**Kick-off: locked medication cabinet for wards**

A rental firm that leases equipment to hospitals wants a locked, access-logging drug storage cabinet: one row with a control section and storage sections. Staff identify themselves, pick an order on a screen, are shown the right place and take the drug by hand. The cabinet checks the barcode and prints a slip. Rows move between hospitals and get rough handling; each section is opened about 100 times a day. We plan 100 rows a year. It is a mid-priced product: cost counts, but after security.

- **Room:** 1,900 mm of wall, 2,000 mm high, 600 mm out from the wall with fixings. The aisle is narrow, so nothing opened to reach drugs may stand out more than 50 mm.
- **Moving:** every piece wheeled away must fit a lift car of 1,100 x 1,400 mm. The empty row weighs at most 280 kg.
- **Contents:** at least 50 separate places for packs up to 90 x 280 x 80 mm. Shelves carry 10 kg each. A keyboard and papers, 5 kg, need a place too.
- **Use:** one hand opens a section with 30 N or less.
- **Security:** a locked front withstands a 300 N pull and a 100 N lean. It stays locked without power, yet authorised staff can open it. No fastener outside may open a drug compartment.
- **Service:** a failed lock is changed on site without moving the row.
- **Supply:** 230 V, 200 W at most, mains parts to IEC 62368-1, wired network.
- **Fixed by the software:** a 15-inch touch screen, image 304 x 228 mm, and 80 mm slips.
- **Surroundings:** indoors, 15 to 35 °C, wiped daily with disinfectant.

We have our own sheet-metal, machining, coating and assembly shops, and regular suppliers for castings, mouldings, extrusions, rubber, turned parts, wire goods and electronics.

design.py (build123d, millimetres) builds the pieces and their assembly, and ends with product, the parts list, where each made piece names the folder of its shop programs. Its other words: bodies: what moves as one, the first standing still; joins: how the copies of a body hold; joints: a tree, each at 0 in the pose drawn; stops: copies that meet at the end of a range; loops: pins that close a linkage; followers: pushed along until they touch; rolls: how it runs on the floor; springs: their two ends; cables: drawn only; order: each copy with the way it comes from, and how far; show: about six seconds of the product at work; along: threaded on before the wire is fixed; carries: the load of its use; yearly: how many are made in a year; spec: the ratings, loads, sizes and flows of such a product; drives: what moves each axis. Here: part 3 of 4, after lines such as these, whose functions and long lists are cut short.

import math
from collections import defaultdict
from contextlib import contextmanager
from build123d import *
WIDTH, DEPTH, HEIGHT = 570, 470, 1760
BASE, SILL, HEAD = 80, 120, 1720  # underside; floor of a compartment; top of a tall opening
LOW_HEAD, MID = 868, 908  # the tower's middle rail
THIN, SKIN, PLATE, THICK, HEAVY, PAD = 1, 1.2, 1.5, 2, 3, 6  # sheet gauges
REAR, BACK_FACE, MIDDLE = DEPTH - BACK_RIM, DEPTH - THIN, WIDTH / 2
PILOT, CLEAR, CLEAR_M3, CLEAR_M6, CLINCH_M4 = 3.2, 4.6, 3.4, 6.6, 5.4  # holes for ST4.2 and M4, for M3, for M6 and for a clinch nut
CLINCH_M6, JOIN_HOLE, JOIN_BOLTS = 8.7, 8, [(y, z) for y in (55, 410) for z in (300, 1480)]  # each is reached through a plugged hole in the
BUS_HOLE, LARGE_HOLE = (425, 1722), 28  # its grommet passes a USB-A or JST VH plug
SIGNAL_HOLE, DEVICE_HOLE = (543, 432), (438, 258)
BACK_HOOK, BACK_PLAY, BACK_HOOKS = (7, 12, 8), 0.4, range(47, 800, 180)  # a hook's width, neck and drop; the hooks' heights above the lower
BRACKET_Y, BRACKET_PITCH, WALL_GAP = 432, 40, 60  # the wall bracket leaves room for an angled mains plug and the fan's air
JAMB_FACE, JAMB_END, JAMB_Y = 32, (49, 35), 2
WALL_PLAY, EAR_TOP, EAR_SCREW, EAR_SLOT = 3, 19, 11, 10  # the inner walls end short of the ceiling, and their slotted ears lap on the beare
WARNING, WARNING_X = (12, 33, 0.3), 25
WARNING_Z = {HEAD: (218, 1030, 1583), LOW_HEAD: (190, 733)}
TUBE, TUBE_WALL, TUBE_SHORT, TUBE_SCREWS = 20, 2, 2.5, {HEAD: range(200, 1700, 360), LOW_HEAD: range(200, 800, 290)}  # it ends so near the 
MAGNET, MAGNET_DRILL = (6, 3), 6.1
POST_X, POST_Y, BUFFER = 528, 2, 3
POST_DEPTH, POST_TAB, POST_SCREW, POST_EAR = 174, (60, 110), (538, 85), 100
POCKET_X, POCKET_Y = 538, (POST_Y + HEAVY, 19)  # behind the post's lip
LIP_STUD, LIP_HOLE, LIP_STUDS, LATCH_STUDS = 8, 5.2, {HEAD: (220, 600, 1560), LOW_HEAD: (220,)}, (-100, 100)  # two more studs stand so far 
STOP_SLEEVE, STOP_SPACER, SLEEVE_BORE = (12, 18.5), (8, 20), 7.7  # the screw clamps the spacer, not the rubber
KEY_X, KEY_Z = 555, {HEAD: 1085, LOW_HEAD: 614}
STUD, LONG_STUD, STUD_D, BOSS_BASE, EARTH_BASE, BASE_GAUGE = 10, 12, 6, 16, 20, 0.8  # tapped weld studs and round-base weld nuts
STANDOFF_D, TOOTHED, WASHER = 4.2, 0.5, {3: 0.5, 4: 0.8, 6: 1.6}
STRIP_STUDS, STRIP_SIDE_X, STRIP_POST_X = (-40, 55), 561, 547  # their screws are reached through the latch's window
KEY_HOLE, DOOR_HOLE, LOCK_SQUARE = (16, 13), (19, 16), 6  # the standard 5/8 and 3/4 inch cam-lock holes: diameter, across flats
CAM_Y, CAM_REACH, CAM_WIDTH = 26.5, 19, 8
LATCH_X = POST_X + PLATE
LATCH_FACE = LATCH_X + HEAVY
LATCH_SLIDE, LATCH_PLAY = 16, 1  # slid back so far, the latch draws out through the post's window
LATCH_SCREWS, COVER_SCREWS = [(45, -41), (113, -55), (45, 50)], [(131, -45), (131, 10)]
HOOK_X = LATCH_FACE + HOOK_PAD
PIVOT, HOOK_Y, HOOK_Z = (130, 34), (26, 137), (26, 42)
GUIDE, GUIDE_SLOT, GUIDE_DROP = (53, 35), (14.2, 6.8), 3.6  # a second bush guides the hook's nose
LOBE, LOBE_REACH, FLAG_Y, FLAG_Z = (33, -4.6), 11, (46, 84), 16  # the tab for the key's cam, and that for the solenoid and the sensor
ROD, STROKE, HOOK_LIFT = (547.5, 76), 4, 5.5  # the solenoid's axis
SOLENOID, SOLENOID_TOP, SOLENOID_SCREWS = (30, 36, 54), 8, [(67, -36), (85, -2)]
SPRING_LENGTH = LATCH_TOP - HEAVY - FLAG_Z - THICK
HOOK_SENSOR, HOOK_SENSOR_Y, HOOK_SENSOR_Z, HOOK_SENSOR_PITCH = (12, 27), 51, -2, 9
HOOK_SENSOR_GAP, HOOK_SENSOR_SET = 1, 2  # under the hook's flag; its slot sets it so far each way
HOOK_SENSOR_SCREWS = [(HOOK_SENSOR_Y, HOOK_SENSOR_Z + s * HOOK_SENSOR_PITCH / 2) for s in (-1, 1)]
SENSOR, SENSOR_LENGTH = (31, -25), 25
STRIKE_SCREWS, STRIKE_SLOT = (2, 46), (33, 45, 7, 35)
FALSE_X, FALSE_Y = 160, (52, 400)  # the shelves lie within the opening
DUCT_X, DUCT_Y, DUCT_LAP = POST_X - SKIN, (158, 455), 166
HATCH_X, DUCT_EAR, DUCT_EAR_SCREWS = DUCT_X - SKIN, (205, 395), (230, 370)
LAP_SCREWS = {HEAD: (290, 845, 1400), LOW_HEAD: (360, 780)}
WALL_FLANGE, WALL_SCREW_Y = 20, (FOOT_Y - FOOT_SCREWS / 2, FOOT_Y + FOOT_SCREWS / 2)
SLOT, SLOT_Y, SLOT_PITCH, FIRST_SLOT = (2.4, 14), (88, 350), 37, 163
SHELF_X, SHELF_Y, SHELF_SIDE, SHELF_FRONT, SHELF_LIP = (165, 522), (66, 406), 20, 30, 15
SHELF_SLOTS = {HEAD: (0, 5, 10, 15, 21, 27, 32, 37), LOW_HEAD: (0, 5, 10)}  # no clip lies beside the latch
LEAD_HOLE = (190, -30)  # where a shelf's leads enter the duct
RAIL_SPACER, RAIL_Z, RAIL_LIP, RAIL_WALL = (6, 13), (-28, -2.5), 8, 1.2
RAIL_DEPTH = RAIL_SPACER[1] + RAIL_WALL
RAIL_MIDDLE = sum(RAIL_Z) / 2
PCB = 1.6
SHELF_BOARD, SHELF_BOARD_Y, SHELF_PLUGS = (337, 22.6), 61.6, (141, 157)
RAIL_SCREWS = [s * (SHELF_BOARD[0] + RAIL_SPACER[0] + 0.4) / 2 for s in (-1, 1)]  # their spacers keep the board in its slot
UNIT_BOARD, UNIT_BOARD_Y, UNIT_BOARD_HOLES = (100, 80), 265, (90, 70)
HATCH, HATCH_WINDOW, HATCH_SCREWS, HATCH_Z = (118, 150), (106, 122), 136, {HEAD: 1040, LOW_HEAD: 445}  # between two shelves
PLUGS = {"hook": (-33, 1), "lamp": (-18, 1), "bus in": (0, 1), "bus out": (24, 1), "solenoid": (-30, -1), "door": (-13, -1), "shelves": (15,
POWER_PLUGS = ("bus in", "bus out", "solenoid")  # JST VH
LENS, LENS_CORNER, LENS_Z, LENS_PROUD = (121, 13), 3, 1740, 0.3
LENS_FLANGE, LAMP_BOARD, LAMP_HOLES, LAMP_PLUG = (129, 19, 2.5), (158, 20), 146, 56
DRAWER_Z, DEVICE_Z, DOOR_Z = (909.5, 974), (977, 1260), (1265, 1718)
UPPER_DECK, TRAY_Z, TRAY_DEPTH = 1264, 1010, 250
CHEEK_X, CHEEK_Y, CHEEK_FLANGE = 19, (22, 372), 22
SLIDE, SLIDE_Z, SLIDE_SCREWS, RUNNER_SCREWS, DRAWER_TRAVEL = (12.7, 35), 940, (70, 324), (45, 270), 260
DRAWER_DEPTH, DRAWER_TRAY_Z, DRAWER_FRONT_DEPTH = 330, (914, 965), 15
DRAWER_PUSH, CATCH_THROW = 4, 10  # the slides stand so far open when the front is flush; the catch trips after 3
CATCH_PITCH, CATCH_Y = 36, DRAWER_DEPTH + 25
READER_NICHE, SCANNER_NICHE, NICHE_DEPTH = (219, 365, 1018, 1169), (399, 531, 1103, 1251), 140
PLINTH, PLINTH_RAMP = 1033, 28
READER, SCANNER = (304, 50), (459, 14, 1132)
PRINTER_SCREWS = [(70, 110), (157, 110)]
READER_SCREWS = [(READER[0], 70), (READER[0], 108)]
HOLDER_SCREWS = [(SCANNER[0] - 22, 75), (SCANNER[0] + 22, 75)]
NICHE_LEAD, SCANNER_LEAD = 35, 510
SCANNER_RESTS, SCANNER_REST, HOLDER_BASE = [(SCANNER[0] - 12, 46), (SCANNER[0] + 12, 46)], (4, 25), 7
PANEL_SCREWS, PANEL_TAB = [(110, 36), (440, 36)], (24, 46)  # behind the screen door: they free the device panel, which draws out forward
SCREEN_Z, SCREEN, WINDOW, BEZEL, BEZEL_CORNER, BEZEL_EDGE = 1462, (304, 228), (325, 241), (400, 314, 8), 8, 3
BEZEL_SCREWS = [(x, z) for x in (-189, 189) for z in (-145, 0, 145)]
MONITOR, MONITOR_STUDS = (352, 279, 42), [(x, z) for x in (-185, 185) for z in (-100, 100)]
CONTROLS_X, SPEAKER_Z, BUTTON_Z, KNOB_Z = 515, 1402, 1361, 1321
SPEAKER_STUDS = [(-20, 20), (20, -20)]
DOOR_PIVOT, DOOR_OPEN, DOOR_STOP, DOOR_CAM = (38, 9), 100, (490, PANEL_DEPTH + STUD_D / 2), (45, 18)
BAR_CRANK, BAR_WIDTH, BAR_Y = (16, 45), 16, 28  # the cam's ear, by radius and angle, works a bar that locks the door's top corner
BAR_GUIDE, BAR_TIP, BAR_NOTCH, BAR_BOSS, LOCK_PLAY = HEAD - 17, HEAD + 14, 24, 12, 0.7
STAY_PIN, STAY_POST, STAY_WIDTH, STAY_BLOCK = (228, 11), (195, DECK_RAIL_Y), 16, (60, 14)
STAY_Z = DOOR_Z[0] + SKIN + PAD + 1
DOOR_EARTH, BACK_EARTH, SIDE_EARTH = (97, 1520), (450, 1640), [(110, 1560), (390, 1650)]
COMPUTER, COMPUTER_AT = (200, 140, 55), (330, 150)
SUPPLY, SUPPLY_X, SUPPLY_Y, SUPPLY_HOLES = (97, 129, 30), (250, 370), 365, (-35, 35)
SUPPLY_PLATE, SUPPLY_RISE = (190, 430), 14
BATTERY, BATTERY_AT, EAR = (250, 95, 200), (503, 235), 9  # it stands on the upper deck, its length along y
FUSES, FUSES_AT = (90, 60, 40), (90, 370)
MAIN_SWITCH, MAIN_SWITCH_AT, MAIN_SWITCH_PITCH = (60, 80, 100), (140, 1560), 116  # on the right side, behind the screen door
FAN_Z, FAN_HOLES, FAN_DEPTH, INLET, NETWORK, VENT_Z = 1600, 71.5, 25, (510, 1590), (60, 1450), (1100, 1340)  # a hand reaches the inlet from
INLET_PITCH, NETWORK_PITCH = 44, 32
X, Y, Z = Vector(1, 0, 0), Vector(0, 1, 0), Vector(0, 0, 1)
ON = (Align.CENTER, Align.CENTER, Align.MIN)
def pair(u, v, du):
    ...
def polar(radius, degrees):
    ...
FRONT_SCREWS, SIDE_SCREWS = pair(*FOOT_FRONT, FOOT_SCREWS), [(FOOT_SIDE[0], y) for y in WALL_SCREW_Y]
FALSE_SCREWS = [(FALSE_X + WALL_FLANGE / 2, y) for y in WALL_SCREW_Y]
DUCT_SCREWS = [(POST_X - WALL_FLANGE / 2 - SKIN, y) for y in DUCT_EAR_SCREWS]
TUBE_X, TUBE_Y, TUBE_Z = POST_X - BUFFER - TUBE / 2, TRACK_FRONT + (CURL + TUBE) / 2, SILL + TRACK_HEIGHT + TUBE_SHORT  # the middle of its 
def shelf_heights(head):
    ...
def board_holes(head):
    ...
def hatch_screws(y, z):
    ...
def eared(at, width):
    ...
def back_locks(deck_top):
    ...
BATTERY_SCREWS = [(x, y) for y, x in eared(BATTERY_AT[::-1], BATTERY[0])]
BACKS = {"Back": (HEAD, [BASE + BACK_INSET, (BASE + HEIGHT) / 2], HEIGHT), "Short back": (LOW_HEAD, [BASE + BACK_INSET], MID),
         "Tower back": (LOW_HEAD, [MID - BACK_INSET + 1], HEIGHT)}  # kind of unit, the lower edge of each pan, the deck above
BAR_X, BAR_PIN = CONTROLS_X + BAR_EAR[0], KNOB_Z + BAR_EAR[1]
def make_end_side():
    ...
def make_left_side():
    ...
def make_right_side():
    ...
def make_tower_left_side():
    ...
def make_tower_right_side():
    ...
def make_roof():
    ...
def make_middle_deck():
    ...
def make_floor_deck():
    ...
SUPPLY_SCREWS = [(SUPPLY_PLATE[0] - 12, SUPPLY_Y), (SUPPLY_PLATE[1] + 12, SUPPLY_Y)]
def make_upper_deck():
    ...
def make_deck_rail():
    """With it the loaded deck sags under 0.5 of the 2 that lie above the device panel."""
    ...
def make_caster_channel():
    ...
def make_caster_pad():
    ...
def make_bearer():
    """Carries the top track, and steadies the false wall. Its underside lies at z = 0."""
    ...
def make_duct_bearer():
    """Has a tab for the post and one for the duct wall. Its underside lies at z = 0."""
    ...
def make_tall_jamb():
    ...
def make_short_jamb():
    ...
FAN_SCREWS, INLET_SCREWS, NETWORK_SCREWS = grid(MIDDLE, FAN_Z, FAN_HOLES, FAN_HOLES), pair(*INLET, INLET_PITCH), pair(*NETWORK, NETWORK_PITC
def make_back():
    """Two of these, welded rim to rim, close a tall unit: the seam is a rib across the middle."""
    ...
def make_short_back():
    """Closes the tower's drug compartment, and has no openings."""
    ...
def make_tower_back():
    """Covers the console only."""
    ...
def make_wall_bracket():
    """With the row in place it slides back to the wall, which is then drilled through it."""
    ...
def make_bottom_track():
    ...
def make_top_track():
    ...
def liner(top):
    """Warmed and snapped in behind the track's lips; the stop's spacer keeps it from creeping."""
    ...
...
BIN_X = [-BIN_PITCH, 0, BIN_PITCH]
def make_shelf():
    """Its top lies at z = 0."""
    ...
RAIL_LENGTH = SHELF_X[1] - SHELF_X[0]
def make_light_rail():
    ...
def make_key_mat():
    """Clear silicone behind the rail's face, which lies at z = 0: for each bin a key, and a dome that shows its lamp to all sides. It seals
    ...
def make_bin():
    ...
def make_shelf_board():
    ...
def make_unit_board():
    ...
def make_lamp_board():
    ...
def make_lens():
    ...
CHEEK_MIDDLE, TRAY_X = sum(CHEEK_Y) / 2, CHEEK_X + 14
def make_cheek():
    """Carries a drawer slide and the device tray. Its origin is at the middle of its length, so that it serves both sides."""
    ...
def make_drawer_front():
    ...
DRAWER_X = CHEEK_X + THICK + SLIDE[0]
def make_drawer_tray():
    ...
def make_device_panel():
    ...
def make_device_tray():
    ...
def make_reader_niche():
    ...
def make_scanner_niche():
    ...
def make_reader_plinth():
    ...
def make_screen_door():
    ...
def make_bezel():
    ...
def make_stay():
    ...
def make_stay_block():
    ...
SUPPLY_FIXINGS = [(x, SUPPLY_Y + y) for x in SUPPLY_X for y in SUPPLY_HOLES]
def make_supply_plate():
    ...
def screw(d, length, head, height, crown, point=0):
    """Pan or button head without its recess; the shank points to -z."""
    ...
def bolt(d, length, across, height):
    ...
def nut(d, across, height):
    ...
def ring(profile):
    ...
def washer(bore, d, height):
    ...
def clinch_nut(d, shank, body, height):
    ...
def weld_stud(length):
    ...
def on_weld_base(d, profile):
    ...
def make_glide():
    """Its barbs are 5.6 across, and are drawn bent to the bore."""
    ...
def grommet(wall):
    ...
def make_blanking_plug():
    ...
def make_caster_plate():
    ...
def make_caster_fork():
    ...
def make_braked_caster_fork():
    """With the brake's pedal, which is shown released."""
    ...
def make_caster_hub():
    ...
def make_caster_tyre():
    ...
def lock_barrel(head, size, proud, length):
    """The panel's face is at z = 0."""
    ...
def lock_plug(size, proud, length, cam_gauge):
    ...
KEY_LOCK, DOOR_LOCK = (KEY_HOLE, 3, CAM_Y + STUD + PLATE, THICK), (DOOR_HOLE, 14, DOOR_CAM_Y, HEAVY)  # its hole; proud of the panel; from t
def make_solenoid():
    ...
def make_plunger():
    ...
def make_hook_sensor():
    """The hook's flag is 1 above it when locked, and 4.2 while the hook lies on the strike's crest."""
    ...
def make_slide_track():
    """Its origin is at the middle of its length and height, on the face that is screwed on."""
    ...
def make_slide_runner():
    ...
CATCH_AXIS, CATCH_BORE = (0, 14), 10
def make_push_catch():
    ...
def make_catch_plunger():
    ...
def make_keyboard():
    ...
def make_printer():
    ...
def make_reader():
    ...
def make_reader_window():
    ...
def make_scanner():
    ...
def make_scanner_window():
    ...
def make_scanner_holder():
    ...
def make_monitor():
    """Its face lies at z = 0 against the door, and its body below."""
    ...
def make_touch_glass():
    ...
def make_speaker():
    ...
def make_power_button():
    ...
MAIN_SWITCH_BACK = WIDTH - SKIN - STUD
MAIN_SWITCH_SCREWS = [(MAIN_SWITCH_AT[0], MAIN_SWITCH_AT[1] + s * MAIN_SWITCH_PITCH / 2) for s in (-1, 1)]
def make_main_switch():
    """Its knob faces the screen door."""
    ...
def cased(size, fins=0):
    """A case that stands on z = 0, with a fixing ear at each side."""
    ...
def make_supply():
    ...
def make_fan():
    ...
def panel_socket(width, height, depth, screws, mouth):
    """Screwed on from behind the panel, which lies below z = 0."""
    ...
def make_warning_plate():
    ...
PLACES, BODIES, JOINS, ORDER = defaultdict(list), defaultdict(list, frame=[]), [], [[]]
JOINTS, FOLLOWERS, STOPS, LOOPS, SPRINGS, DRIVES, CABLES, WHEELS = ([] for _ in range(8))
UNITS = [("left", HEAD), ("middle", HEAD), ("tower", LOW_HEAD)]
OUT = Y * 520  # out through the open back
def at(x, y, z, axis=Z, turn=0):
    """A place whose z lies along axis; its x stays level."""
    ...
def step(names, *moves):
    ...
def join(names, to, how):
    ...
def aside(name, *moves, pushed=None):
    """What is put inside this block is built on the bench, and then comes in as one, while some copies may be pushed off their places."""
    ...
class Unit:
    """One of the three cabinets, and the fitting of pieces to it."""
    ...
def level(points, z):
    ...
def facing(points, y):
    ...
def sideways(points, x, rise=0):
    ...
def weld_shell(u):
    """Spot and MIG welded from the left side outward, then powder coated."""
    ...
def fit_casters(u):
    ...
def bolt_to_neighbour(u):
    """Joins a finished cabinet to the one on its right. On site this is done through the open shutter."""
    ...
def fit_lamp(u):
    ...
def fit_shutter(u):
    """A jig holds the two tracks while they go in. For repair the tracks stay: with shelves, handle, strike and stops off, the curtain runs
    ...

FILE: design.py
def fit_post(u):
    with aside(u.name + " post", Y * 40, -X * 60, OUT):
        u.post = u.put(u.size + " post", Location())
        buffers = u.many("Buffer", [(POST_X, SENSOR[0], z) for z in (SILL + 120, u.top - 120)], X, travel=-25)
        join(buffers, u.post, "glue")
    u.many("Sheet screw", level([POST_SCREW], SILL + PLATE), Z)
    u.many("Sheet screw", [(POST_X, POST_EAR, u.top + EAR_SCREW)], -X)
    u.many("Washer M3", facing(lip_studs(u.head), POCKET_Y[0] + PLATE), Y)
    u.many("Nut M3", facing(lip_studs(u.head), POCKET_Y[0] + PLATE + WASHER[3]), Y)
    u.put("Top trim", at(0, 0, u.head), -Y * 60)
    u.many("Sheet screw", level(FRONT_SCREWS, u.top - HEAVY), -Z, travel=60, then=[OUT])
    STOPS.append({"joint": u.slide, "at": 0, "between": [u.tube, buffers[0]]})


def fit_lock(u):
    """To change a lock, the latch comes out; the cam's screw and the strip's four are then reached through its window."""
    body, face, inward = u.name + " key", -STUD - PLATE, [-X * 60, OUT]
    with aside(u.name + " lock strip", -Y * 60):
        strip = u.put("Lock strip", at(KEY_X, 0, u.key))
        join(u.many("Weld stud", [(STRIP_SIDE_X, -STUD, u.key + z) for z in STRIP_STUDS], Y), strip, "weld")
        join(u.many("Long weld stud", [(STRIP_POST_X, -STUD, u.key + z) for z in STRIP_STUDS], Y), strip, "weld")
        step([u.new("Key barrel", at(KEY_X, face, u.key, -Y)), u.new("Key plug", at(KEY_X, face, u.key, -Y), body)], -Y * 60)
        u.put("Key nut", at(KEY_X, -STUD, u.key, Y, 30), Y * 50)  # 19 across flats: its socket, 26 across, enters the strip
    u.many("Screw M3x6", [(STRIP_SIDE_X, SKIN, u.key + z) for z in STRIP_STUDS], Y, travel=190, then=inward)
    u.many("Screw M3x10", [(STRIP_POST_X, POCKET_Y[0] + PLATE, u.key + z) for z in STRIP_STUDS], Y, travel=190, then=inward)
    u.cam = u.put("Key cam", at(KEY_X, CAM_Y + THICK, u.key, -Y, -90), Y * 190, *inward, body=body)
    u.many("Screw M4x6", [(KEY_X, CAM_Y + THICK, u.key)], Y, body, 190, then=inward)
    u.joint(body, "hinge", "frame", body, (KEY_X, 0, u.key), Y, range=[0, 90])

def fit_latch(u):
    """One unit with its solenoid and sensors, which comes out into the compartment with the shelves in place. The screws of the hook and the solenoid go in with thread lock."""
    key, hook_body, plunger_body, face = at(0, 0, u.key), u.name + " hook", u.name + " plunger", LATCH_FACE
    seat, bushes, strike_screws = u.key + FLAG_Z + THICK, face + sum(BUSHES["hook_bush"]), [(TUBE_X, u.key + z) for z in STRIKE_SCREWS]
    with aside(u.name + " latch", Y * LATCH_SLIDE, -X * 60, OUT):
        u.put("Latch plate", key)
        u.put("Hook pad", key, X * 30)
        hook = u.put("Hook", key, X * 30, body=hook_body)
        u.many("Hook bush", sideways([PIVOT, GUIDE], bushes, u.key), -X, travel=-30)
        u.many("Washer M4", sideways([PIVOT, GUIDE], bushes, u.key), X)
        u.many("Button screw M4x8", sideways([PIVOT, GUIDE], bushes + WASHER[4], u.key), X)
        spring = u.put("Hook spring", at(*ROD, seat), X * 30)
        solenoid, plunger = step([u.new("Solenoid", key), u.new("Plunger", at(*ROD, u.key), plunger_body)], -Z * 140)
        u.many("Screw M3x6", sideways(SOLENOID_SCREWS, LATCH_X, u.key), -X)
        u.put("Hook sensor", key, X * 30)
        u.many("Washer M3", sideways(HOOK_SENSOR_SCREWS, LATCH_X, u.key), -X)
        u.many("Screw M3x10", sideways(HOOK_SENSOR_SCREWS, LATCH_X - WASHER[3], u.key), -X)
        u.many("Door sensor", sideways([SENSOR], LATCH_X, u.key), X)
        u.many("Sensor nut", sideways([SENSOR], face, u.key), X)
    u.many("Screw M3x5", sideways(LATCH_SCREWS, POST_X, u.key), -X)
    u.put("Latch cover", key, -X * 30, OUT)
    u.many("Screw M3x5", sideways(COVER_SCREWS, LATCH_X - SKIN, u.key), -X)
    u.put("Strike", key, -Z * 4.5, -X * 60, OUT, body=u.rail_body)
    u.many("Toothed washer", facing(strike_screws, TUBE_Y + TUBE / 2 + THICK), Y, u.rail_body)
    u.many("Sheet screw", facing(strike_screws, TUBE_Y + TUBE / 2 + THICK + TOOTHED), Y, u.rail_body)
    latch = u.joint(u.name + " latch", "slide", "frame", plunger_body, (*ROD, u.key), Z, range=[0, STROKE])
    u.joint(hook_body, "hinge", "frame", hook_body, (HOOK_X + THICK / 2, PIVOT[0], PIVOT[1] + u.key), -X, range=[0, HOOK_LIFT])
    FOLLOWERS.append({"joint": hook_body, "between": [hook, plunger, u.cam], "toward": -1})
    SPRINGS.append({"copy": spring, "from": [hook_body, u.point(*ROD, seat)], "to": ["frame", u.point(*ROD, seat + SPRING_LENGTH)]})
    DRIVES.append({"joint": latch, "by": [solenoid, plunger], "rated": 22, "peak": 35, "speed": 50})


def fit_shelving(u):
    false = u.put(u.size + " false wall", Location(), X * 40, OUT)
    with aside(u.name + " duct wall", -X * 30, OUT):
        duct = u.put(u.size + " duct wall", Location())
        u.many("Grommet", [(DUCT_X, LEAD_HOLE[0], z + LEAD_HOLE[1]) for z in shelf_heights(u.head)], X)
    u.many("Sheet screw", level([*FALSE_SCREWS, *DUCT_SCREWS], SILL + SKIN), Z, travel=60, then=[OUT])
    u.many("Sheet screw", [(FALSE_X, y, u.top + EAR_SCREW) for y in WALL_SCREW_Y], X)
    u.many("Sheet screw", [(DUCT_X, y, u.top + EAR_SCREW) for y in DUCT_EAR_SCREWS] + [(DUCT_X, DUCT_LAP, z) for z in LAP_SCREWS[u.head]], -X)
    with aside(u.name + " hatch", -X * 40, OUT):
        hatch = u.put("Hatch", at(HATCH_X, UNIT_BOARD_Y, HATCH_Z[u.head], X))
        join(u.many("Standoff", sideways(board_holes(u.head), HATCH_X), X, travel=-25), hatch, "press")
        u.put("Unit board", at(HATCH_X + STUD, UNIT_BOARD_Y, HATCH_Z[u.head], X), X * 30)
        u.many("Screw M3x6", sideways(board_holes(u.head), HATCH_X + STUD + PCB), X)
    u.many("Hatch screw", sideways(hatch_screws(UNIT_BOARD_Y, HATCH_Z[u.head]), HATCH_X), -X)
    u.shelves = []
    for n, z in zip(SHELF_SLOTS[u.head], shelf_heights(u.head)):
        clips = []
        for s, walls in ((1, [(false, FALSE_X)] * 2), (-1, [(u.post, POST_X), (duct, DUCT_X)])):
            places = [Location(Plane((x, y + s * PLATE / 2, FIRST_SLOT + n * SLOT_PITCH), x_dir=X * s, z_dir=-Y * s)) for (_, x), y in zip(walls, SLOT_Y)]
            clips += step([u.new("Shelf clip", place) for place in places], Z * 7, X * (s * 40))
            for clip, (wall, _) in zip(clips[-2:], walls):
                join([clip], wall, "rests")  # rigid, and hooked behind the wall
        with aside(f"{u.name} shelf {len(u.shelves) + 1}", Z * 35, OUT):
            shelf = u.put("Shelf", at(0, 0, z))
            with aside(f"{u.name} light rail {len(u.shelves) + 1}", -Y * 30):
                u.put("Light rail", at(SHELF_MIDDLE, 0, z))
                u.put("Key mat", at(SHELF_MIDDLE, SHELF_Y[0] - RAIL_SPACER[1], z + RAIL_MIDDLE, -Y), Y * 30)
                u.put("Shelf board", at(SHELF_MIDDLE, SHELF_BOARD_Y, z + RAIL_MIDDLE, -Y), X * (RAIL_LENGTH + 10))
                for x in RAIL_SCREWS:
                    u.put("Rail spacer", at(SHELF_MIDDLE + x, SHELF_Y[0], z + RAIL_MIDDLE, -Y), Y * 30)
            u.many("Rail screw", [(SHELF_MIDDLE + x, SHELF_Y[0] - RAIL_DEPTH, z + RAIL_MIDDLE) for x in RAIL_SCREWS], -Y)
        for clip in clips:
            join([shelf], clip, "rests")
        join(step([u.new("Bin", at(SHELF_MIDDLE + x, sum(SHELF_Y) / 2, z)) for x in BIN_X], Z * 20, OUT), shelf, "rests")
        u.shelves.append(shelf)


def fit_drawer(u):
    x = CHEEK_X + THICK
    for s, place in ((1, at(x, CHEEK_MIDDLE, SLIDE_Z)), (-1, at(WIDTH - x, CHEEK_MIDDLE, SLIDE_Z) * Rot(0, 180, 0))):
        fixed, runner = step([u.new("Slide track", Pos(Y * DRAWER_PUSH) * place), u.new("Slide runner", place, "drawer")], X * (s * 60), -Y * 400)
        u.many("Button screw M4x6", [(MIDDLE - s * (MIDDLE - x - 1.2), y, SLIDE_Z) for y in SLIDE_SCREWS], X * s)
    _, plunger = step([u.new("Push catch", at(MIDDLE, CATCH_Y, MID)), u.new("Catch plunger", at(MIDDLE, CATCH_Y, MID), "catch")], Z * 30, OUT)
    u.many("Sheet screw", level(pair(MIDDLE, CATCH_Y, CATCH_PITCH), MID + 2), Z)
    with aside("drawer", -Y * 400):
        u.drawer = u.put("Drawer tray", Location(), body="drawer")
        join([u.put("Drawer front", Location(), -Y * 40, body="drawer")], u.drawer, "weld")
    for s in (1, -1):
        u.many("Button screw M4x6", [(MIDDLE - s * (MIDDLE - DRAWER_X - THIN), y, SLIDE_Z) for y in RUNNER_SCREWS], X * s, "drawer", then=[Z * 100, -Y * 400])
    join([u.put("Keyboard", at(MIDDLE, 90, DRAWER_TRAY_Z[0] + THIN), Z * 100, -Y * 200, body="drawer")], u.drawer, "rests")
    u.joint("drawer", "slide", "frame", "drawer", (MIDDLE, CHEEK_MIDDLE, SLIDE_Z), -Y, range=[-DRAWER_PUSH, DRAWER_TRAVEL])
    u.joint("catch", "slide", "frame", "catch", (MIDDLE, CATCH_Y, MID + CATCH_AXIS[1]), -Y, range=[-DRAWER_PUSH, CATCH_THROW])
    FOLLOWERS.append({"joint": "catch", "between": [plunger, u.drawer], "toward": 1})
    STOPS.extend({"joint": "drawer", "at": end, "between": [runner, fixed]} for end in (-DRAWER_PUSH, DRAWER_TRAVEL))


def fit_devices(u):
    home = Location()
    with aside("device panel", -Y * 300):
        panel = u.put("Device panel", home)
        join(u.many("Clinch nut M4", level(PANEL_SCREWS, DEVICE_Z[1] - SKIN), -Z), panel, "press")
        with aside("reader niche", Y * 60):
            niche = u.put("Reader niche", home)
            join([u.put("Reader plinth", home, -Y * 150)], niche, "weld")
        scanner_niche, tray = u.put("Scanner niche", home, Y * 60), u.put("Device tray", home, Y * 300)
        join([niche, scanner_niche, tray], panel, "weld")
        for x, window in ((READER[0], READER_NICHE), (SCANNER_LEAD, SCANNER_NICHE)):
            u.many("Grommet", [(x, NICHE_DEPTH, window[2] + NICHE_LEAD)], Y)
        u.put("Printer", home, -Y * 230)
        u.many("Screw M4x6", level(PRINTER_SCREWS, TRAY_Z - PLATE), -Z)
        step([u.new("Finger reader"), u.new("Reader window")], -Y * 150)
        u.many("Screw M4x6", level(READER_SCREWS, PLINTH - SKIN), -Z, travel=60)
        rests = [u.new("Scanner rest", at(*p)) for p in level(SCANNER_RESTS, SCANNER_NICHE[2] + HOLDER_BASE)]
        step([u.new("Scanner holder"), u.new("Scanner"), u.new("Scanner window"), *rests], -Y * 150)
        u.many("Screw M4x6", level(HOLDER_SCREWS, SCANNER_NICHE[2] - SKIN), -Z, travel=130)
    for cheek in u.cheeks:
        join([tray], cheek, "rests")
    heads = level(PANEL_SCREWS, DEVICE_Z[1] + sum(BUSHES["panel_bush"]))
    u.many("Panel bush", heads, -Z, travel=-40, then=[-Y * 100])
    u.many("Button screw M4x10", heads, Z, travel=40, then=[-Y * 100])


def fit_electrics(u):
    u.many("Grommet", level([SIGNAL_HOLE], MID - SKIN), Z)
    u.many("Upper grommet", level([SIGNAL_HOLE, DEVICE_HOLE], UPPER_DECK - THICK), Z)
    u.put("Computer", at(*COMPUTER_AT, UPPER_DECK), Z * 40, OUT)
    with aside("supplies", Z * 40, OUT):
        u.put("Supply plate", Location())
        step([u.new(piece, at(x, SUPPLY_Y, UPPER_DECK + SUPPLY_RISE)) for piece, x in zip(("Supply 12 V", "Supply 24 V"), SUPPLY_X)], Z * 40)
        u.many("Screw M3x5", level(SUPPLY_FIXINGS, UPPER_DECK + SUPPLY_RISE - SKIN), -Z)
    u.put("Fuse block", at(*FUSES_AT, UPPER_DECK), Z * 40, OUT)
    u.put("Battery unit", at(*BATTERY_AT, UPPER_DECK, turn=90), Z * 20, -Y * 400)
    u.many("Sheet screw", level([*eared(COMPUTER_AT, COMPUTER[0]), *eared(FUSES_AT, FUSES[0]), *BATTERY_SCREWS], UPPER_DECK + THICK) + level(SUPPLY_SCREWS, UPPER_DECK + SKIN), Z, travel=210, then=[OUT])
    u.put("Main switch", Location(), -X * 30, -Y * 220)
    u.many("Screw M3x6", sideways(MAIN_SWITCH_SCREWS, MAIN_SWITCH_BACK - PLATE), -X, travel=80)
    u.earth(sideways(SIDE_EARTH[:1], SKIN), X)
    u.earth(sideways(SIDE_EARTH[1:], WIDTH - SKIN), -X)


def fit_door(u):
    """The screws of the pivots, the stay, the cam and the lock bar go in with thread lock."""
    sleeve, inside, home = sum(BUSHES["pivot_bush"]), DOOR_Z[0] + SKIN, Location()
    away = [Y * 45, Z * 100, OUT]  # from under the monitor, and over the computer
    monitor = [(MIDDLE + x, SCREEN_Z + z) for x, z in MONITOR_STUDS]
    speaker = [(CONTROLS_X + x, SPEAKER_Z + z) for x, z in SPEAKER_STUDS]
    with aside("screen door", -Y * 120):
        door = u.put("Screen door", home, body="door")
        join(u.many("Weld boss", facing(monitor + speaker, SKIN), Y, "door") + u.many("Earth stud", facing([DOOR_EARTH], SKIN), Y, "door"), door, "weld")
        join(u.many("Stay block", level([STAY_PIN], inside), Z, "door"), door, "weld")
        join(u.many("Bar boss", [(BAR_X, SKIN, BAR_GUIDE)], Y, "door"), door, "weld")
        u.earth(facing([DOOR_EARTH], SKIN), Y, "door")
        u.put("Bezel", at(MIDDLE, 0, SCREEN_Z, -Y), -Y * 30, body="door")
        u.many("Bezel screw", [(MIDDLE + x, SKIN, SCREEN_Z + z) for x, z in BEZEL_SCREWS], Y, "door")
        step([u.new(piece, at(MIDDLE, SKIN, SCREEN_Z, -Y), "door") for piece in ("Monitor", "Touch glass")], Y * 60)
        u.put("Speaker", at(CONTROLS_X, SKIN, SPEAKER_Z, -Y), Y * 40, body="door")
        u.many("Screw M3x6", facing(monitor + speaker, SKIN + STUD + PLATE), Y, "door", 50)
        u.put("Power button", at(CONTROLS_X, 0, BUTTON_Z, -Y), -Y * 40, body="door")
        u.put("Button nut", at(CONTROLS_X, SKIN, BUTTON_Z, Y), Y * 50, body="door")
        step([u.new("Door lock barrel", at(CONTROLS_X, 0, KNOB_Z, -Y), "door"), u.new("Door lock plug", at(CONTROLS_X, 0, KNOB_Z, -Y), "door lock")], -Y * 50)
        u.put("Lock nut", at(CONTROLS_X, SKIN, KNOB_Z, Y), Y * 50, body="door")
        u.put("Pivot bush", at(*DOOR_PIVOT, UPPER_DECK), -Z * 20)
        u.put("Pivot bush", at(*DOOR_PIVOT, HEAD, -Z), Z * 20)
    u.many("Button screw M4x10", level([DOOR_PIVOT], UPPER_DECK + sleeve), Z, then=away)  # both screws seat on their bushes, and leave the door 1 of end play
    u.many("Button screw M4x8", level([DOOR_PIVOT], HEAD - sleeve), -Z)
    u.put("Door cam", at(CONTROLS_X, DOOR_CAM_Y + HEAVY, KNOB_Z, -Y), Y * 20, -X * 40, Z * 160, OUT, body="door lock")
    u.many("Screw M4x6", [(CONTROLS_X, DOOR_CAM_Y + HEAVY, KNOB_Z)], Y, "door lock", then=[-X * 40, Z * 160, OUT])
    seats, past = {"door lock": (DOOR_CAM_Y + HEAVY, BAR_PIN), "door": (SKIN + BAR_BOSS, BAR_GUIDE)}, [-X * 110, OUT]  # past the battery unit and the main switch
    for body, (y, z) in seats.items():
        u.many("Bar bush", [(BAR_X, y, z)], Y, body, 40, then=past)
    u.put("Lock bar", at(BAR_X, BAR_Y + HEAVY, BAR_PIN, -Y), Y * 35, *past, body="lock bar")
    for piece, rise in (("Washer M4", 0), ("Button screw M4x25", WASHER[4])):
        for body, (y, z) in seats.items():
            u.many(piece, [(BAR_X, y + sum(BUSHES["bar_bush"]) + rise, z)], Y, body, 40, then=past)
    u.put("Stay bush", at(*STAY_PIN, inside + PAD), Z * 20, *away, body="door")
    guide = u.put("Stay post", at(*STAY_POST, UPPER_DECK + PAD), Z * 100, OUT)
    line = Vector(*STAY_POST) - Vector(*STAY_PIN)
    stay = u.put("Stay", at(*STAY_PIN, STAY_Z, turn=math.degrees(math.atan2(line.Y, line.X))), Z * 25, *away, body="stay")
    u.many("Button screw M4x8", level([STAY_PIN], STAY_Z + BUSHES["stay_bush"][1]), Z, "door", then=away)
    u.many("Button screw M4x10", level([STAY_POST], STAY_Z + BUSHES["stay_post"][1]), Z, travel=100, then=[OUT])
    u.joint("door lock", "hinge", "door", "door lock", (CONTROLS_X, 0, KNOB_Z), Y, range=[0, 90])
    u.joint("lock bar", "hinge", "door lock", "lock bar", (BAR_X, BAR_Y + HEAVY / 2, BAR_PIN), Y)
    LOOPS.append({"between": ["lock bar", "door"], "type": "slot", "at": u.point(BAR_X, BAR_Y + HEAVY / 2, BAR_GUIDE), "axis": list(Y), "along": list(Z)})
    u.joint("screen door", "hinge", "frame", "door", (*DOOR_PIVOT, SCREEN_Z), -Z, range=[0, DOOR_OPEN], after={"door lock": 90})
    u.joint("stay", "hinge", "door", "stay", (*STAY_PIN, STAY_Z + PLATE / 2), Z)
    LOOPS.append({"between": ["stay", "frame"], "type": "slot", "at": u.point(*STAY_POST, STAY_Z + PLATE / 2), "axis": list(Z), "along": list(line.normalized())})
    STOPS.extend({"joint": "screen door", "at": 0, "between": [door, stud]} for stud in u.door_stops)
    STOPS.append({"joint": "screen door", "at": DOOR_OPEN, "between": [stay, guide]})


def fit_rear_devices(u, cover):
    join(u.many("Earth stud", facing([BACK_EARTH], BACK_FACE), -Y), cover, "weld")
    u.earth(facing([BACK_EARTH], BACK_FACE), -Y)
    step([u.new(piece, at(x, BACK_FACE, z, -Y)) for piece, (x, z) in (("Fan", (MIDDLE, FAN_Z)), ("Mains inlet", INLET), ("Network socket", NETWORK))], -Y * 60)
    u.many("Sheet screw", facing([*INLET_SCREWS, *NETWORK_SCREWS], DEPTH), Y)
    u.many("Screw M4x35", facing(FAN_SCREWS, DEPTH), Y, travel=45)
    u.many("Locking nut M4", facing(FAN_SCREWS, BACK_FACE - FAN_DEPTH), -Y)


def close_back(u):
    """The screws wait drawn back while a back drops onto its hooks, and are driven home through the open shutter or screen door."""
    for piece, (kind, edges, top) in BACKS.items():
        if kind == u.head:
            screws = u.many("Screw M3x6", facing(back_locks(top), REAR - SKIN), -Y, then=[-Z * 40, OUT])
            with aside(f"{u.name} {piece.lower()}", Z * (BACK_HOOK[2] + 1), Y * 80, pushed={name: list(-Y * 5) for name in screws}):
                cover = u.put(piece, Location())
                join([u.put(piece, at(0, 0, z - edges[-1]), -Z * 40) for z in edges[:-1]], cover, "weld")
                join(u.many("Weld boss", facing(back_locks(top), BACK_FACE), -Y), cover, "weld")
                if piece == "Tower back":
                    fit_rear_devices(u, cover)
    u.put("Wall bracket", at(MIDDLE, 0, HEIGHT), Z * 50)
    for piece, rise in (("Washer M6", HEAVY), ("Bolt M6x12", HEAVY + WASHER[6])):
        u.many(piece, level(pair(MIDDLE, BRACKET_Y, BRACKET_PITCH), HEIGHT + rise), Z, travel=60)
    join(u.many("Warning plate", [(WARNING_X, JAMB_Y, z) for z in WARNING_Z[u.head]], -Y), u.jamb, "glue")


ROW = [Unit(index) for index in range(len(UNITS))]
TOWER = ROW[-1]
for unit in ROW:
    with aside(unit.name + " cabinet", *([X * 100] if unit.index else [])):
        for fit in (weld_shell, fit_casters, fit_lamp, fit_shutter, fit_post, fit_lock, fit_latch, fit_shelving, *((fit_drawer, fit_devices, fit_electrics, fit_door) if unit.tower else ())):
            fit(unit)
for unit in ROW[:-1]:
    bolt_to_neighbour(unit)
for unit in ROW:
    close_back(unit)

# ---------------------------------------------------------------- electrics
# Mains, 100-240 V 2 A: inlet (4 A fuse, filter) > main switch, poles 1 and 2 > battery unit (350 VA) > main switch, poles 3 and 4 > both supplies. One turn cuts the mains and the battery's output.
# All mains parts and leads lie behind the locked screen door; the drug compartments carry 24 V at most. Earth: inlet > studs in the tower's side and back; a strap to the screen door.
# 12 V 8.5 A supply > fuse block: computer 3.3 A (5 A fuse), monitor 1.3 A (2 A), fan 0.13 A (1 A), each on its own lead. The power button and the loudspeaker hang on the computer.
# 5 V 0.5 A a port from the computer's USB: touch glass, scanner, finger reader, keyboard. The printer takes its data there too.
# 24 V 4.5 A supply > fuse block: printer 1.7 A (3 A fuse), and the bus (4 A fuse; 24 V, 0 V, RS-485 A and B; 0.75 mm2, JST VH 10 A), which runs from unit board to unit board, 0.9 A each.
# Unit board, behind a 1.5 A fuse: solenoid 0.75 A on MOSFET Q1 with a flyback diode; lamp board 0.03 A on Q2; door sensor and hook sensor on two inputs;
# a 5 V 1 A converter for its controller and for the chain of shelf boards, 0.04 A each. Without power the spring holds the hook shut, and the key lifts it.
# No plug fits a wrong socket: bus VH 4, solenoid VH 2, shelves XH 4, door sensor XH 3, lamp XH 2, hook sensor PH 3.
# The solenoid is on for 10 s at most; if Q1 sticks, the thermal fuse in its coil opens and the hook drops. The last board's bus out takes a 120 ohm end plug, or a further unit.
# The leads are tied every 150, with a service loop behind each hatch, each latch and the device panel; ties, loops and loose plugs are left out
BLACK_LEAD, GREY_LEAD, EARTH_LEAD = "black rubber", "grey plastic", "#8fae2a plastic"
PLUG_X, RISER_X = HATCH_X + STUD + PCB + 3, 548
LAMP_LEAD = [(MIDDLE + LAMP_PLUG, 45, LENS_Z), (MIDDLE + LAMP_PLUG, SKIN + STUD + PCB + 2, LENS_Z)]


def from_plug(u, name, z, aside=0):
    """Out of a plug of the unit board, straight up or down to z."""
    (along_board, edge), inset = PLUGS[name], 7 if name in POWER_PLUGS else 4
    return [(PLUG_X, UNIT_BOARD_Y + along_board + aside, h) for h in (HATCH_Z[u.head] + edge * (UNIT_BOARD[1] / 2 - inset), z)]


def shelf_lead(z, n):
    """From a shelf board's plug in (0) or out (1), under the shelf and through the duct wall's grommet."""
    x, y = SHELF_MIDDLE + SHELF_PLUGS[1 - n], LEAD_HOLE[0] + 5 * n - 2.5
    return [(x, SHELF_BOARD_Y + 2, z + RAIL_MIDDLE), (x, 110, z + RAIL_MIDDLE), (x, y, z + LEAD_HOLE[1]), (RISER_X, y, z + LEAD_HOLE[1])]


def rising(hole, k, z0, z1):
    """The kth of five leads that stand side by side in a deck's grommet."""
    dx, dy = polar(6.5, 360 * (k + 0.5) / 5)
    return [(hole[0] + dx, hole[1] + dy, z) for z in (z0, z1)]


def wire_unit(u):
    key, low, levels = u.key, HATCH_Z[u.head] - 60, shelf_heights(u.head)
    door_z, hook_z, high = key + SENSOR[1], key + FLAG_Z - HOOK_SENSOR_GAP - HOOK_SENSOR[1], HATCH_Z[u.head] + 70
    hook_x, lane, under = LATCH_FACE + HOOK_SENSOR[0] / 2, LATCH_X + SENSOR_LENGTH + 11, door_z - 9  # the sensors' leads pass behind the solenoid
    u.leads(*from_plug(u, "solenoid", low), (PLUG_X, 203, low), (PLUG_X, 203, key - 20), (PLUG_X, ROD[1] + SOLENOID[1] / 2, key - 20))
    u.cable(3, BLACK_LEAD, *from_plug(u, "door", low - 15), (lane, 178, low - 15), (lane, 178, door_z), (lane, SENSOR[0], door_z), (LATCH_X + SENSOR_LENGTH, SENSOR[0], door_z))
    u.cable(3, BLACK_LEAD, *from_plug(u, "hook", high), (560, 168, high), (560, 168, under), (lane, 120, under), (lane, HOOK_SENSOR_Y, under),
            (hook_x, HOOK_SENSOR_Y, under), (hook_x, HOOK_SENSOR_Y, hook_z))
    if u.tower:
        u.leads(*from_plug(u, "lamp", 845), *rising(SIGNAL_HOLE, 4, 845, LENS_Z), (536, 45, LENS_Z), *LAMP_LEAD)
    else:
        u.leads(*from_plug(u, "lamp", 1690), (540, 45, 1690), (540, 45, LENS_Z), *LAMP_LEAD)
    u.cable(4, GREY_LEAD, *from_plug(u, "shelves", low - 28), (560, 160, low - 28), (560, 160, levels[0] + LEAD_HOLE[1]), *shelf_lead(levels[0], 0)[::-1])
    for below, above in zip(levels, levels[1:]):
        u.cable(4, GREY_LEAD, *shelf_lead(below, 1), *shelf_lead(above, 0)[::-1])
    if u.index:
        up = [*from_plug(u, "bus out", 800), *rising(SIGNAL_HOLE, 0, 800, BUS_HOLE[1])] if u.tower else [*from_plug(u, "bus out", 1620), (540, 410, 1660), (540, 410, BUS_HOLE[1])]
        down = [(x - WIDTH, y, z) for x, y, z in [(550, *BUS_HOLE), (550, BUS_HOLE[0], 1670), *from_plug(ROW[u.index - 1], "bus in", 1650)[::-1]]]
        u.cable(5, GREY_LEAD, *up, (60, *BUS_HOLE), *down)


def wire_tower(u):
    port_y, terminal_y, z = COMPUTER_AT[1] + COMPUTER[1] / 2, SUPPLY_Y - SUPPLY[1] / 2, UPPER_DECK + SUPPLY_RISE + 18
    battery_y, inlet_y, switch_y, behind = BATTERY_AT[1] + BATTERY[0] / 2, BACK_FACE - 45, MAIN_SWITCH_AT[0] + MAIN_SWITCH[1] / 2, SKIN + MONITOR[2]

    def port(x, y, rise=0):
        return [(x, y, z + rise), (x, port_y, z + rise)]

    def terminal(x, y, rise=0):
        return [(x, y, z + rise), (x, terminal_y, z + rise)]

    def fuse(x, y):
        return [(x, y, z), (x, FUSES_AT[1] + math.copysign(FUSES[1] / 2, y - FUSES_AT[1]), z)]

    u.cable(6.5, BLACK_LEAD, (INLET[0], inlet_y, INLET[1]), (INLET[0], switch_y, INLET[1]))
    u.cable(6.5, BLACK_LEAD, (530, switch_y, 1535), (530, 410, 1535), (530, 410, 1440), (530, battery_y, 1440))
    u.cable(6.5, BLACK_LEAD, (475, battery_y, 1440), (475, 410, 1440), (475, 410, 1555), (475, 300, 1555), (510, 230, 1555), (510, switch_y, 1555))
    u.cable(6.5, BLACK_LEAD, (510, switch_y, 1520), (510, 230, 1520), (405, 276, 1520), *terminal(405, 276))
    u.cable(6.5, BLACK_LEAD, *terminal(390, 276, -10)[::-1], *terminal(285, 276, -10))
    y, h = SIDE_EARTH[1]
    u.cable(3, EARTH_LEAD, (INLET[0], 435, INLET[1] + 25), (INLET[0], 435, h), (WIDTH - 8, 410, h), (WIDTH - 8, y + 2, h))
    u.cable(3, EARTH_LEAD, (INLET[0] - 15, BACK_FACE - 7, INLET[1] + 20), (BACK_EARTH[0], BACK_FACE - 7, INLET[1] + 20), (BACK_EARTH[0], BACK_FACE - 7, BACK_EARTH[1] - 2))
    u.cable(5, BLACK_LEAD, *terminal(240, 282)[::-1], *fuse(126, 282))
    u.cable(5, BLACK_LEAD, *terminal(350, 282)[::-1], (350, 282, 1345), (114, 318, 1345), *fuse(114, 318))
    u.cable(4, BLACK_LEAD, *fuse(102, 262)[::-1], *port(255, 262))
    u.leads(*fuse(120, BACK_FACE - 9)[::-1], (120, BACK_FACE - 9, FAN_Z - 20), (MIDDLE - 40, BACK_FACE - 9, FAN_Z - 20))
    u.cable(4, BLACK_LEAD, *from_plug(u, "bus in", 830, -2.5), *rising(SIGNAL_HOLE, 3, 830, 1330), (100, 440, 1330), *fuse(100, 440))
    u.cable(3, GREY_LEAD, *from_plug(u, "bus in", 815, 2.5), *rising(SIGNAL_HOLE, 1, 815, 1400), (440, 438, 1400), (330, 340, 1400), (330, 240, 1400), *port(330, 240))
    u.cable(5, "blue plastic", (NETWORK[0], BACK_FACE - 34, NETWORK[1]), (NETWORK[0], 380, NETWORK[1]), (315, 380, NETWORK[1]), (315, 240, NETWORK[1]), *port(315, 240))
    reader_z, scanner_z = READER_NICHE[2] + NICHE_LEAD, SCANNER_NICHE[2] + NICHE_LEAD
    u.cable(4, BLACK_LEAD, (80, 208, 1100), (80, 264, 1100), *rising(DEVICE_HOLE, 1, 1100, 1385), (380, 264, 1385), (74, 300, 1385), *fuse(74, 300))
    u.cable(4, GREY_LEAD, (140, 208, 1080), (140, 258, 1080), *rising(DEVICE_HOLE, 2, 1080, 1335), (395, 240, 1335), *port(395, 240))
    u.cable(4, GREY_LEAD, (READER[0], READER[1] + 75, reader_z), (READER[0], 236, reader_z), *rising(DEVICE_HOLE, 3, reader_z, 1350), (380, 240, 1350), *port(380, 240))
    u.cable(4, BLACK_LEAD, (470, 120, 1141), (490, 120, 1195), (SCANNER_LEAD + 8, 95, 1195), (SCANNER_LEAD, 95, scanner_z), (SCANNER_LEAD, 200, scanner_z),
            *rising(DEVICE_HOLE, 4, scanner_z, 1365), (365, 240, 1365), *port(365, 240))
    u.cable(4, GREY_LEAD, (150, 152, 922), (150, 315, 922), (150, 315, 985), (500, 185, 985), (500, 275, 985), (500, 275, 1050), *rising(DEVICE_HOLE, 0, 1120, 1410), (350, 240, 1410), *port(350, 240),
            moving=("drawer", 3))

    def from_door(k, x, y, h, end):
        """The leads twist in upright runs beside the hinge."""
        lane, top = 48 + 9 * k, 1620 + 10 * k
        return (x, y, h), (x, behind + 24, h), (100, behind + 24, h), (lane, 30, h), (lane, 30, top), (lane, end[0][1], top), *end

    u.cable(6, BLACK_LEAD, *from_door(0, 140, behind, 1440, port(270, 250)), moving=("door", 4))
    u.cable(4, BLACK_LEAD, *from_door(1, 140, behind, 1420, fuse(88, 320)), moving=("door", 4))
    u.leads(*from_door(2, CONTROLS_X, SKIN + 24, SPEAKER_Z, port(285, 240)), moving=("door", 4))
    u.leads(*from_door(3, CONTROLS_X, 26, BUTTON_Z, port(300, 233)), moving=("door", 4))
    (x, h), (y, top) = DOOR_EARTH, SIDE_EARTH[0]
    u.cable(3, EARTH_LEAD, (x - 2, 8, h), (60, 8, h), (34, 30, h), (34, 30, h - 40), (8, y, h - 40), (8, y, top - 2), moving=("door", 3))


for unit in ROW:
    wire_unit(unit)
wire_tower(TOWER)


def copies(piece, shape):
    return [place * shape for place in PLACES[piece]]


if __name__ == "__main__":
    assembly = Compound(children=[
        *copies("End side", make_end_side()),  # End side
        *copies("Left side", make_left_side()),  # Left side
        *copies("Right side", make_right_side()),  # Right side
        *copies("Tower left side", make_tower_left_side()),  # Tower left side
        *copies("Tower right side", make_tower_right_side()),  # Tower right side
        *copies("Roof", make_roof()),  # Roof
        *copies("Middle deck", make_middle_deck()),  # Middle deck
        *copies("Floor deck", make_floor_deck()),  # Floor deck
        *copies("Upper deck", make_upper_deck()),  # Upper deck
        *copies("Deck rail", make_deck_rail()),  # Deck rail
        *copies("Caster channel", make_caster_channel()),  # Caster channel
        *copies("Caster pad", make_caster_pad()),  # Caster pad
        *copies("Bearer", make_bearer()),  # Bearer
        *copies("Duct bearer", make_duct_bearer()),  # Duct bearer
        *copies("Tall jamb", make_tall_jamb()),  # Tall jamb
        *copies("Short jamb", make_short_jamb()),  # Short jamb
        *copies("Back", make_back()),  # Back
        *copies("Short back", make_short_back()),  # Short back
        *copies("Tower back", make_tower_back()),  # Tower back
        *copies("Wall bracket", make_wall_bracket()),  # Wall bracket
        *copies("Bottom track", make_bottom_track()),  # Bottom track
        *copies("Top track", make_top_track()),  # Top track
        *copies("Track foot", make_track_foot()),  # Track foot
        *copies("Top trim", make_top_trim()),  # Top trim
        *copies("Tall slat", make_tall_slat()),  # Tall slat
        *copies("Short slat", make_short_slat()),  # Short slat
        *copies("Tall handle slat", make_tall_handle_slat()),  # Tall handle slat
        *copies("Short handle slat", make_short_handle_slat()),  # Short handle slat
        *copies("Tall leading rail", make_tall_leading_rail()),  # Tall leading rail
        *copies("Short leading rail", make_short_leading_rail()),  # Short leading rail
        *copies("Tall rail tube", make_tall_rail_tube()),  # Tall rail tube

        *copies("Short rail tube", make_short_rail_tube()),  # Short rail tube
        *copies("Tall stiffener", make_tall_stiffener()),  # Tall stiffener
        *copies("Short stiffener", make_short_stiffener()),  # Short stiffener
        *copies("Tall handle stiffener", make_tall_handle_stiffener()),  # Tall handle stiffener
        *copies("Short handle stiffener", make_short_handle_stiffener()),  # Short handle stiffener
        *copies("Tall end rail", make_tall_end_rail()),  # Tall end rail
        *copies("Short end rail", make_short_end_rail()),  # Short end rail
        *copies("Handle", make_handle()),  # Handle
        *copies("Tall post", make_tall_post()),  # Tall post
        *copies("Short post", make_short_post()),  # Short post
        *copies("Tall lip", make_tall_lip()),  # Tall lip
        *copies("Short lip", make_short_lip()),  # Short lip
        *copies("Lock strip", make_lock_strip()),  # Lock strip
        *copies("Key cam", make_key_cam()),  # Key cam
        *copies("Door cam", make_door_cam()),  # Door cam
        *copies("Lock bar", make_lock_bar()),  # Lock bar
        *copies("Latch plate", make_latch_plate()),  # Latch plate
        *copies("Latch cover", make_latch_cover()),  # Latch cover
        *copies("Hook", make_hook()),  # Hook
        *copies("Hook pad", make_hook_pad()),  # Hook pad
        *copies("Strike", make_strike()),  # Strike
        *copies("Hook spring", make_hook_spring()),  # Hook spring
        *copies("Hook bush", make_hook_bush()),  # Hook bush
        *copies("Pivot bush", make_pivot_bush()),  # Pivot bush
        *copies("Stay bush", make_stay_bush()),  # Stay bush
        *copies("Stay post", make_stay_post()),  # Stay post
        *copies("Bar bush", make_bar_bush()),  # Bar bush
        *copies("Panel bush", make_panel_bush()),  # Panel bush
        *copies("Tall false wall", make_tall_false_wall()),  # Tall false wall
        *copies("Short false wall", make_short_false_wall()),  # Short false wall
        *copies("Tall duct wall", make_tall_duct_wall()),  # Tall duct wall
        *copies("Short duct wall", make_short_duct_wall()),  # Short duct wall
        *copies("Hatch", make_hatch()),  # Hatch
        *copies("Shelf clip", make_shelf_clip()),  # Shelf clip
        *copies("Shelf", make_shelf()),  # Shelf
        *copies("Light rail", make_light_rail()),  # Light rail
        *copies("Key mat", make_key_mat()),  # Key mat
        *copies("Bin", make_bin()),  # Bin
        *copies("Shelf board", make_shelf_board()),  # Shelf board
        *copies("Unit board", make_unit_board()),  # Unit board
        *copies("Lamp board", make_lamp_board()),  # Lamp board
        *copies("Lens", make_lens()),  # Lens
        *copies("Cheek", make_cheek()),  # Cheek
        *copies("Drawer front", make_drawer_front()),  # Drawer front
        *copies("Drawer tray", make_drawer_tray()),  # Drawer tray
        *copies("Device panel", make_device_panel()),  # Device panel
        *copies("Device tray", make_device_tray()),  # Device tray
        *copies("Reader niche", make_reader_niche()),  # Reader niche
        *copies("Scanner niche", make_scanner_niche()),  # Scanner niche
        *copies("Reader plinth", make_reader_plinth()),  # Reader plinth
        *copies("Screen door", make_screen_door()),  # Screen door
        *copies("Bezel", make_bezel()),  # Bezel
        *copies("Stay", make_stay()),  # Stay
        *copies("Stay block", make_stay_block()),  # Stay block
        *copies("Supply plate", make_supply_plate()),  # Supply plate
        *copies("Caster plate", make_caster_plate()),  # Caster plate
        *copies("Caster fork", make_caster_fork()),  # Caster fork
        *copies("Caster hub", make_caster_hub()),  # Caster hub
        *copies("Caster tyre", make_caster_tyre()),  # Caster tyre
        *copies("Braked caster plate", make_caster_plate()),  # Braked caster plate
        *copies("Braked caster fork", make_braked_caster_fork()),  # Braked caster fork
        *copies("Braked caster hub", make_caster_hub()),  # Braked caster hub
        *copies("Braked caster tyre", make_caster_tyre()),  # Braked caster tyre
        *copies("Solenoid", make_solenoid()),  # Solenoid
        *copies("Plunger", make_plunger()),  # Plunger
        *copies("Hook sensor", make_hook_sensor()),  # Hook sensor
        *copies("Slide track", make_slide_track()),  # Slide track
        *copies("Slide runner", make_slide_runner()),  # Slide runner
        *copies("Push catch", make_push_catch()),  # Push catch
        *copies("Catch plunger", make_catch_plunger()),  # Catch plunger
        *copies("Keyboard", make_keyboard()),  # Keyboard
        *copies("Printer", make_printer()),  # Printer
        *copies("Reader window", make_reader_window()),  # Reader window
        *copies("Scanner", make_scanner()),  # Scanner
        *copies("Scanner window", make_scanner_window()),  # Scanner window
        *copies("Scanner holder", make_scanner_holder()),  # Scanner holder
        *copies("Scanner rest", Cylinder(SCANNER_REST[0] / 2, SCANNER_REST[1], align=ON)),  # Scanner rest
        *copies("Monitor", make_monitor()),  # Monitor
        *copies("Touch glass", make_touch_glass()),  # Touch glass
        *copies("Speaker", make_speaker()),  # Speaker
        *copies("Fan", make_fan()),  # Fan
        *copies("Warning plate", make_warning_plate()),  # Warning plate
        *copies("Finger reader", make_reader()),  # Finger reader
        *copies("Key barrel", lock_barrel(22, *KEY_LOCK[:3])),  # Key barrel
        *copies("Key plug", lock_plug(*KEY_LOCK)),  # Key plug
        *copies("Key nut", nut(KEY_HOLE[0], 19, 3)),  # Key nut
        *copies("Door lock barrel", lock_barrel(28, *DOOR_LOCK[:3])),  # Door lock barrel
        *copies("Door lock plug", lock_plug(*DOOR_LOCK)),  # Door lock plug
        *copies("Lock nut", nut(DOOR_HOLE[0], 22, 3)),  # Lock nut
        *copies("Power button", make_power_button()),  # Power button
        *copies("Button nut", nut(16, 19, 3)),  # Button nut
        *copies("Door sensor", ring([(0, 0), (4, 0), (4, SENSOR_LENGTH), (0, SENSOR_LENGTH)])),  # Door sensor
        *copies("Magnet", Cylinder(MAGNET[0] / 2, MAGNET[1], align=ON)),  # Magnet
        *copies("Sensor nut", nut(8, 13, 4)),  # Sensor nut
        *copies("Computer", cased(COMPUTER, 20)),  # Computer
        *copies("Battery unit", cased(BATTERY)),  # Battery unit
        *copies("Fuse block", cased(FUSES)),  # Fuse block
        *copies("Main switch", make_main_switch()),  # Main switch
        *copies("Supply 12 V", make_supply()),  # Supply 12 V
        *copies("Supply 24 V", make_supply()),  # Supply 24 V
        *copies("Mains inlet", panel_socket(30, 50, 45, INLET_PITCH, (24, 16))),  # Mains inlet
        *copies("Network socket", panel_socket(18, 20, 34, NETWORK_PITCH, (12, 11))),  # Network socket
        *copies("Buffer", ring([(0, 0), (5, 0), (4.2, -BUFFER), (0, -BUFFER)])),  # Buffer
        *copies("Stop spacer", washer(4.3, *STOP_SPACER)),  # Stop spacer
        *copies("Stop sleeve", washer(SLEEVE_BORE, *STOP_SLEEVE)),  # Stop sleeve
        *copies("Glide", make_glide()),  # Glide
        *copies("Bottom liner", liner(False)),  # Bottom liner
        *copies("Top liner", liner(True)),  # Top liner
        *copies("Rail spacer", washer(3.2, *RAIL_SPACER)),  # Rail spacer
        *copies("Toothed washer", washer(4.3, 8, TOOTHED)),  # Toothed washer
        *copies("Washer M3", washer(3.2, 7, WASHER[3])),  # Washer M3
        *copies("Washer M4", washer(4.3, 9, WASHER[4])),  # Washer M4
        *copies("Washer M6", washer(6.4, 12, WASHER[6])),  # Washer M6
        *copies("Standoff", ring([(1.5, 0), (STANDOFF_D / 2, 0), (STANDOFF_D / 2, STUD), (1.5, STUD)])),  # Standoff
        *copies("Grommet", grommet(SKIN)),  # Grommet
        *copies("Double grommet", grommet(2 * SKIN)),  # Double grommet
        *copies("Blanking plug", make_blanking_plug()),  # Blanking plug
        *copies("Upper grommet", grommet(THICK)),  # Upper grommet
        *copies("Weld stud", weld_stud(STUD)),  # Weld stud
        *copies("Long weld stud", weld_stud(LONG_STUD)),  # Long weld stud
        *copies("Weld boss", on_weld_base(BOSS_BASE, [(STUD_D / 2, BASE_GAUGE), (STUD_D / 2, STUD), (1.5, STUD), (1.5, STUD - 7), (0, STUD - 7)])),  # Weld boss
        *copies("Bar boss", on_weld_base(BOSS_BASE, [(4, BASE_GAUGE), (4, BAR_BOSS), (2, BAR_BOSS), (2, BAR_BOSS - 9), (0, BAR_BOSS - 9)])),  # Bar boss
        *copies("Earth stud", on_weld_base(EARTH_BASE, [(2, BASE_GAUGE), (2, STUD), (0, STUD)])),  # Earth stud
        *copies("Lip stud", on_weld_base(4.5, [(1.5, BASE_GAUGE), (1.5, LIP_STUD), (0, LIP_STUD)])),  # Lip stud
        *copies("Earth nut", nut(4, 7, 3.2)),  # Earth nut
        *copies("Clinch nut M4", clinch_nut(4, CLINCH_M4, 7.9, 2)),  # Clinch nut M4
        *copies("Clinch nut M6", clinch_nut(6, CLINCH_M6, 11, 4)),  # Clinch nut M6
        *copies("Bolt M6x12", bolt(6, 12, 10, 4)),  # Bolt M6x12
        *copies("Locking nut M4", nut(4, 7, 5)),  # Locking nut M4
        *copies("Nut M3", nut(3, 5.5, 2.4)),  # Nut M3
        *copies("Sheet screw", screw(4.2, 9.5, 8, 3.49, 5.2, True)),  # Sheet screw
        *copies("Handle screw", screw(3.5, 13, 6.6, 2.9, 4.5, True)),  # Handle screw
        *copies("Hatch screw", screw(3.5, 6.5, 6.6, 2.9, 4.5, True)),  # Hatch screw
        *copies("Rail screw", screw(2.9, 19, 5.5, 2.41, 3.6, True)),  # Rail screw
        *copies("Bezel screw", screw(2.2, 6.5, 4.2, 1.83, 2.8, True)),  # Bezel screw
        *copies("Screw M3x5", screw(3, 5, 5.6, 2.4, 3.2)),  # Screw M3x5
        *copies("Screw M3x6", screw(3, 6, 5.6, 2.4, 3.2)),  # Screw M3x6
        *copies("Screw M3x10", screw(3, 10, 5.6, 2.4, 3.2)),  # Screw M3x10
        *copies("Screw M3x25", screw(3, 25, 5.6, 2.4, 3.2)),  # Screw M3x25
        *copies("Screw M4x6", screw(4, 6, 8, 3.1, 4.9)),  # Screw M4x6
        *copies("Screw M4x35", screw(4, 35, 8, 3.1, 4.9)),  # Screw M4x35
        *copies("Button screw M4x6", screw(4, 6, 7.6, 2.2, 4)),  # Button screw M4x6
        *copies("Button screw M4x8", screw(4, 8, 7.6, 2.2, 4)),  # Button screw M4x8
        *copies("Button screw M4x10", screw(4, 10, 7.6, 2.2, 4)),  # Button screw M4x10
        *copies("Button screw M4x25", screw(4, 25, 7.6, 2.2, 4)),  # Button screw M4x25
    ])

WHITE, SILVER, ZINC = "#f1f2f1 paint", "#c4c9d1 paint", "zinc steel"
STEEL, EXTRUDED, SHEET_ALUMINIUM = "steel DC01", "aluminium 6063-T6", "aluminium 5052-H32"
MADE = {  # material, finish: pieces
    (STEEL, WHITE): ["End side", "Left side", "Right side", "Tower left side", "Tower right side", "Roof", "Middle deck", "Floor deck", "Upper deck", "Caster channel", "Bearer", "Duct bearer", "Cheek",
                     "Tall jamb", "Short jamb", "Back", "Short back", "Tower back", "Wall bracket", "Tall false wall", "Short false wall", "Tall duct wall", "Short duct wall", "Hatch", "Shelf",
                     "Drawer front", "Drawer tray", "Device panel", "Device tray", "Reader niche", "Scanner niche", "Reader plinth", "Screen door"],
    ("mild steel S235", WHITE): ["Caster pad", "Stay block", "Deck rail"],
    (STEEL, SILVER): ["Lock strip", "Tall lip", "Short lip"],
    (STEEL, ZINC): ["Key cam", "Door cam", "Lock bar", "Latch plate", "Latch cover", "Shelf clip", "Stay", "Supply plate"],
    ("stainless steel 304", "stainless steel"): ["Hook", "Strike", "Hook spring"],
    (EXTRUDED, "aluminium"): ["Tall stiffener", "Short stiffener", "Tall handle stiffener", "Short handle stiffener", "Tall end rail", "Short end rail", "Tall rail tube", "Short rail tube"],
    (EXTRUDED, "#c4c9d1 aluminium"): ["Bottom track", "Top track", "Light rail"],
    (EXTRUDED, WHITE): ["Tall leading rail", "Short leading rail"],
    (SHEET_ALUMINIUM, "#c4c9d1 aluminium"): ["Track foot", "Top trim", "Tall post", "Short post"],
    ("PVC", "#f4f4f3 plastic"): ["Tall slat", "Short slat", "Tall handle slat", "Short handle slat"],
    ("ABS", "#e9eae8 plastic"): ["Handle"],
    ("ABS", "#f4f5f7 plastic"): ["Bezel"],
    ("PP", "#b9d3e6 plastic"): ["Bin"],
    ("acrylic", "#cdd5e0 plastic"): ["Lens"],
    ("acetal (POM)", "white plastic"): ["Hook pad"],
    ("silicone", "clear"): ["Key mat"],
    ("brass C360", "brass"): ["Hook bush", "Pivot bush", "Stay bush", "Stay post", "Bar bush", "Panel bush"],
    ("FR4", "green plastic"): ["Shelf board", "Unit board", "Lamp board"],
}
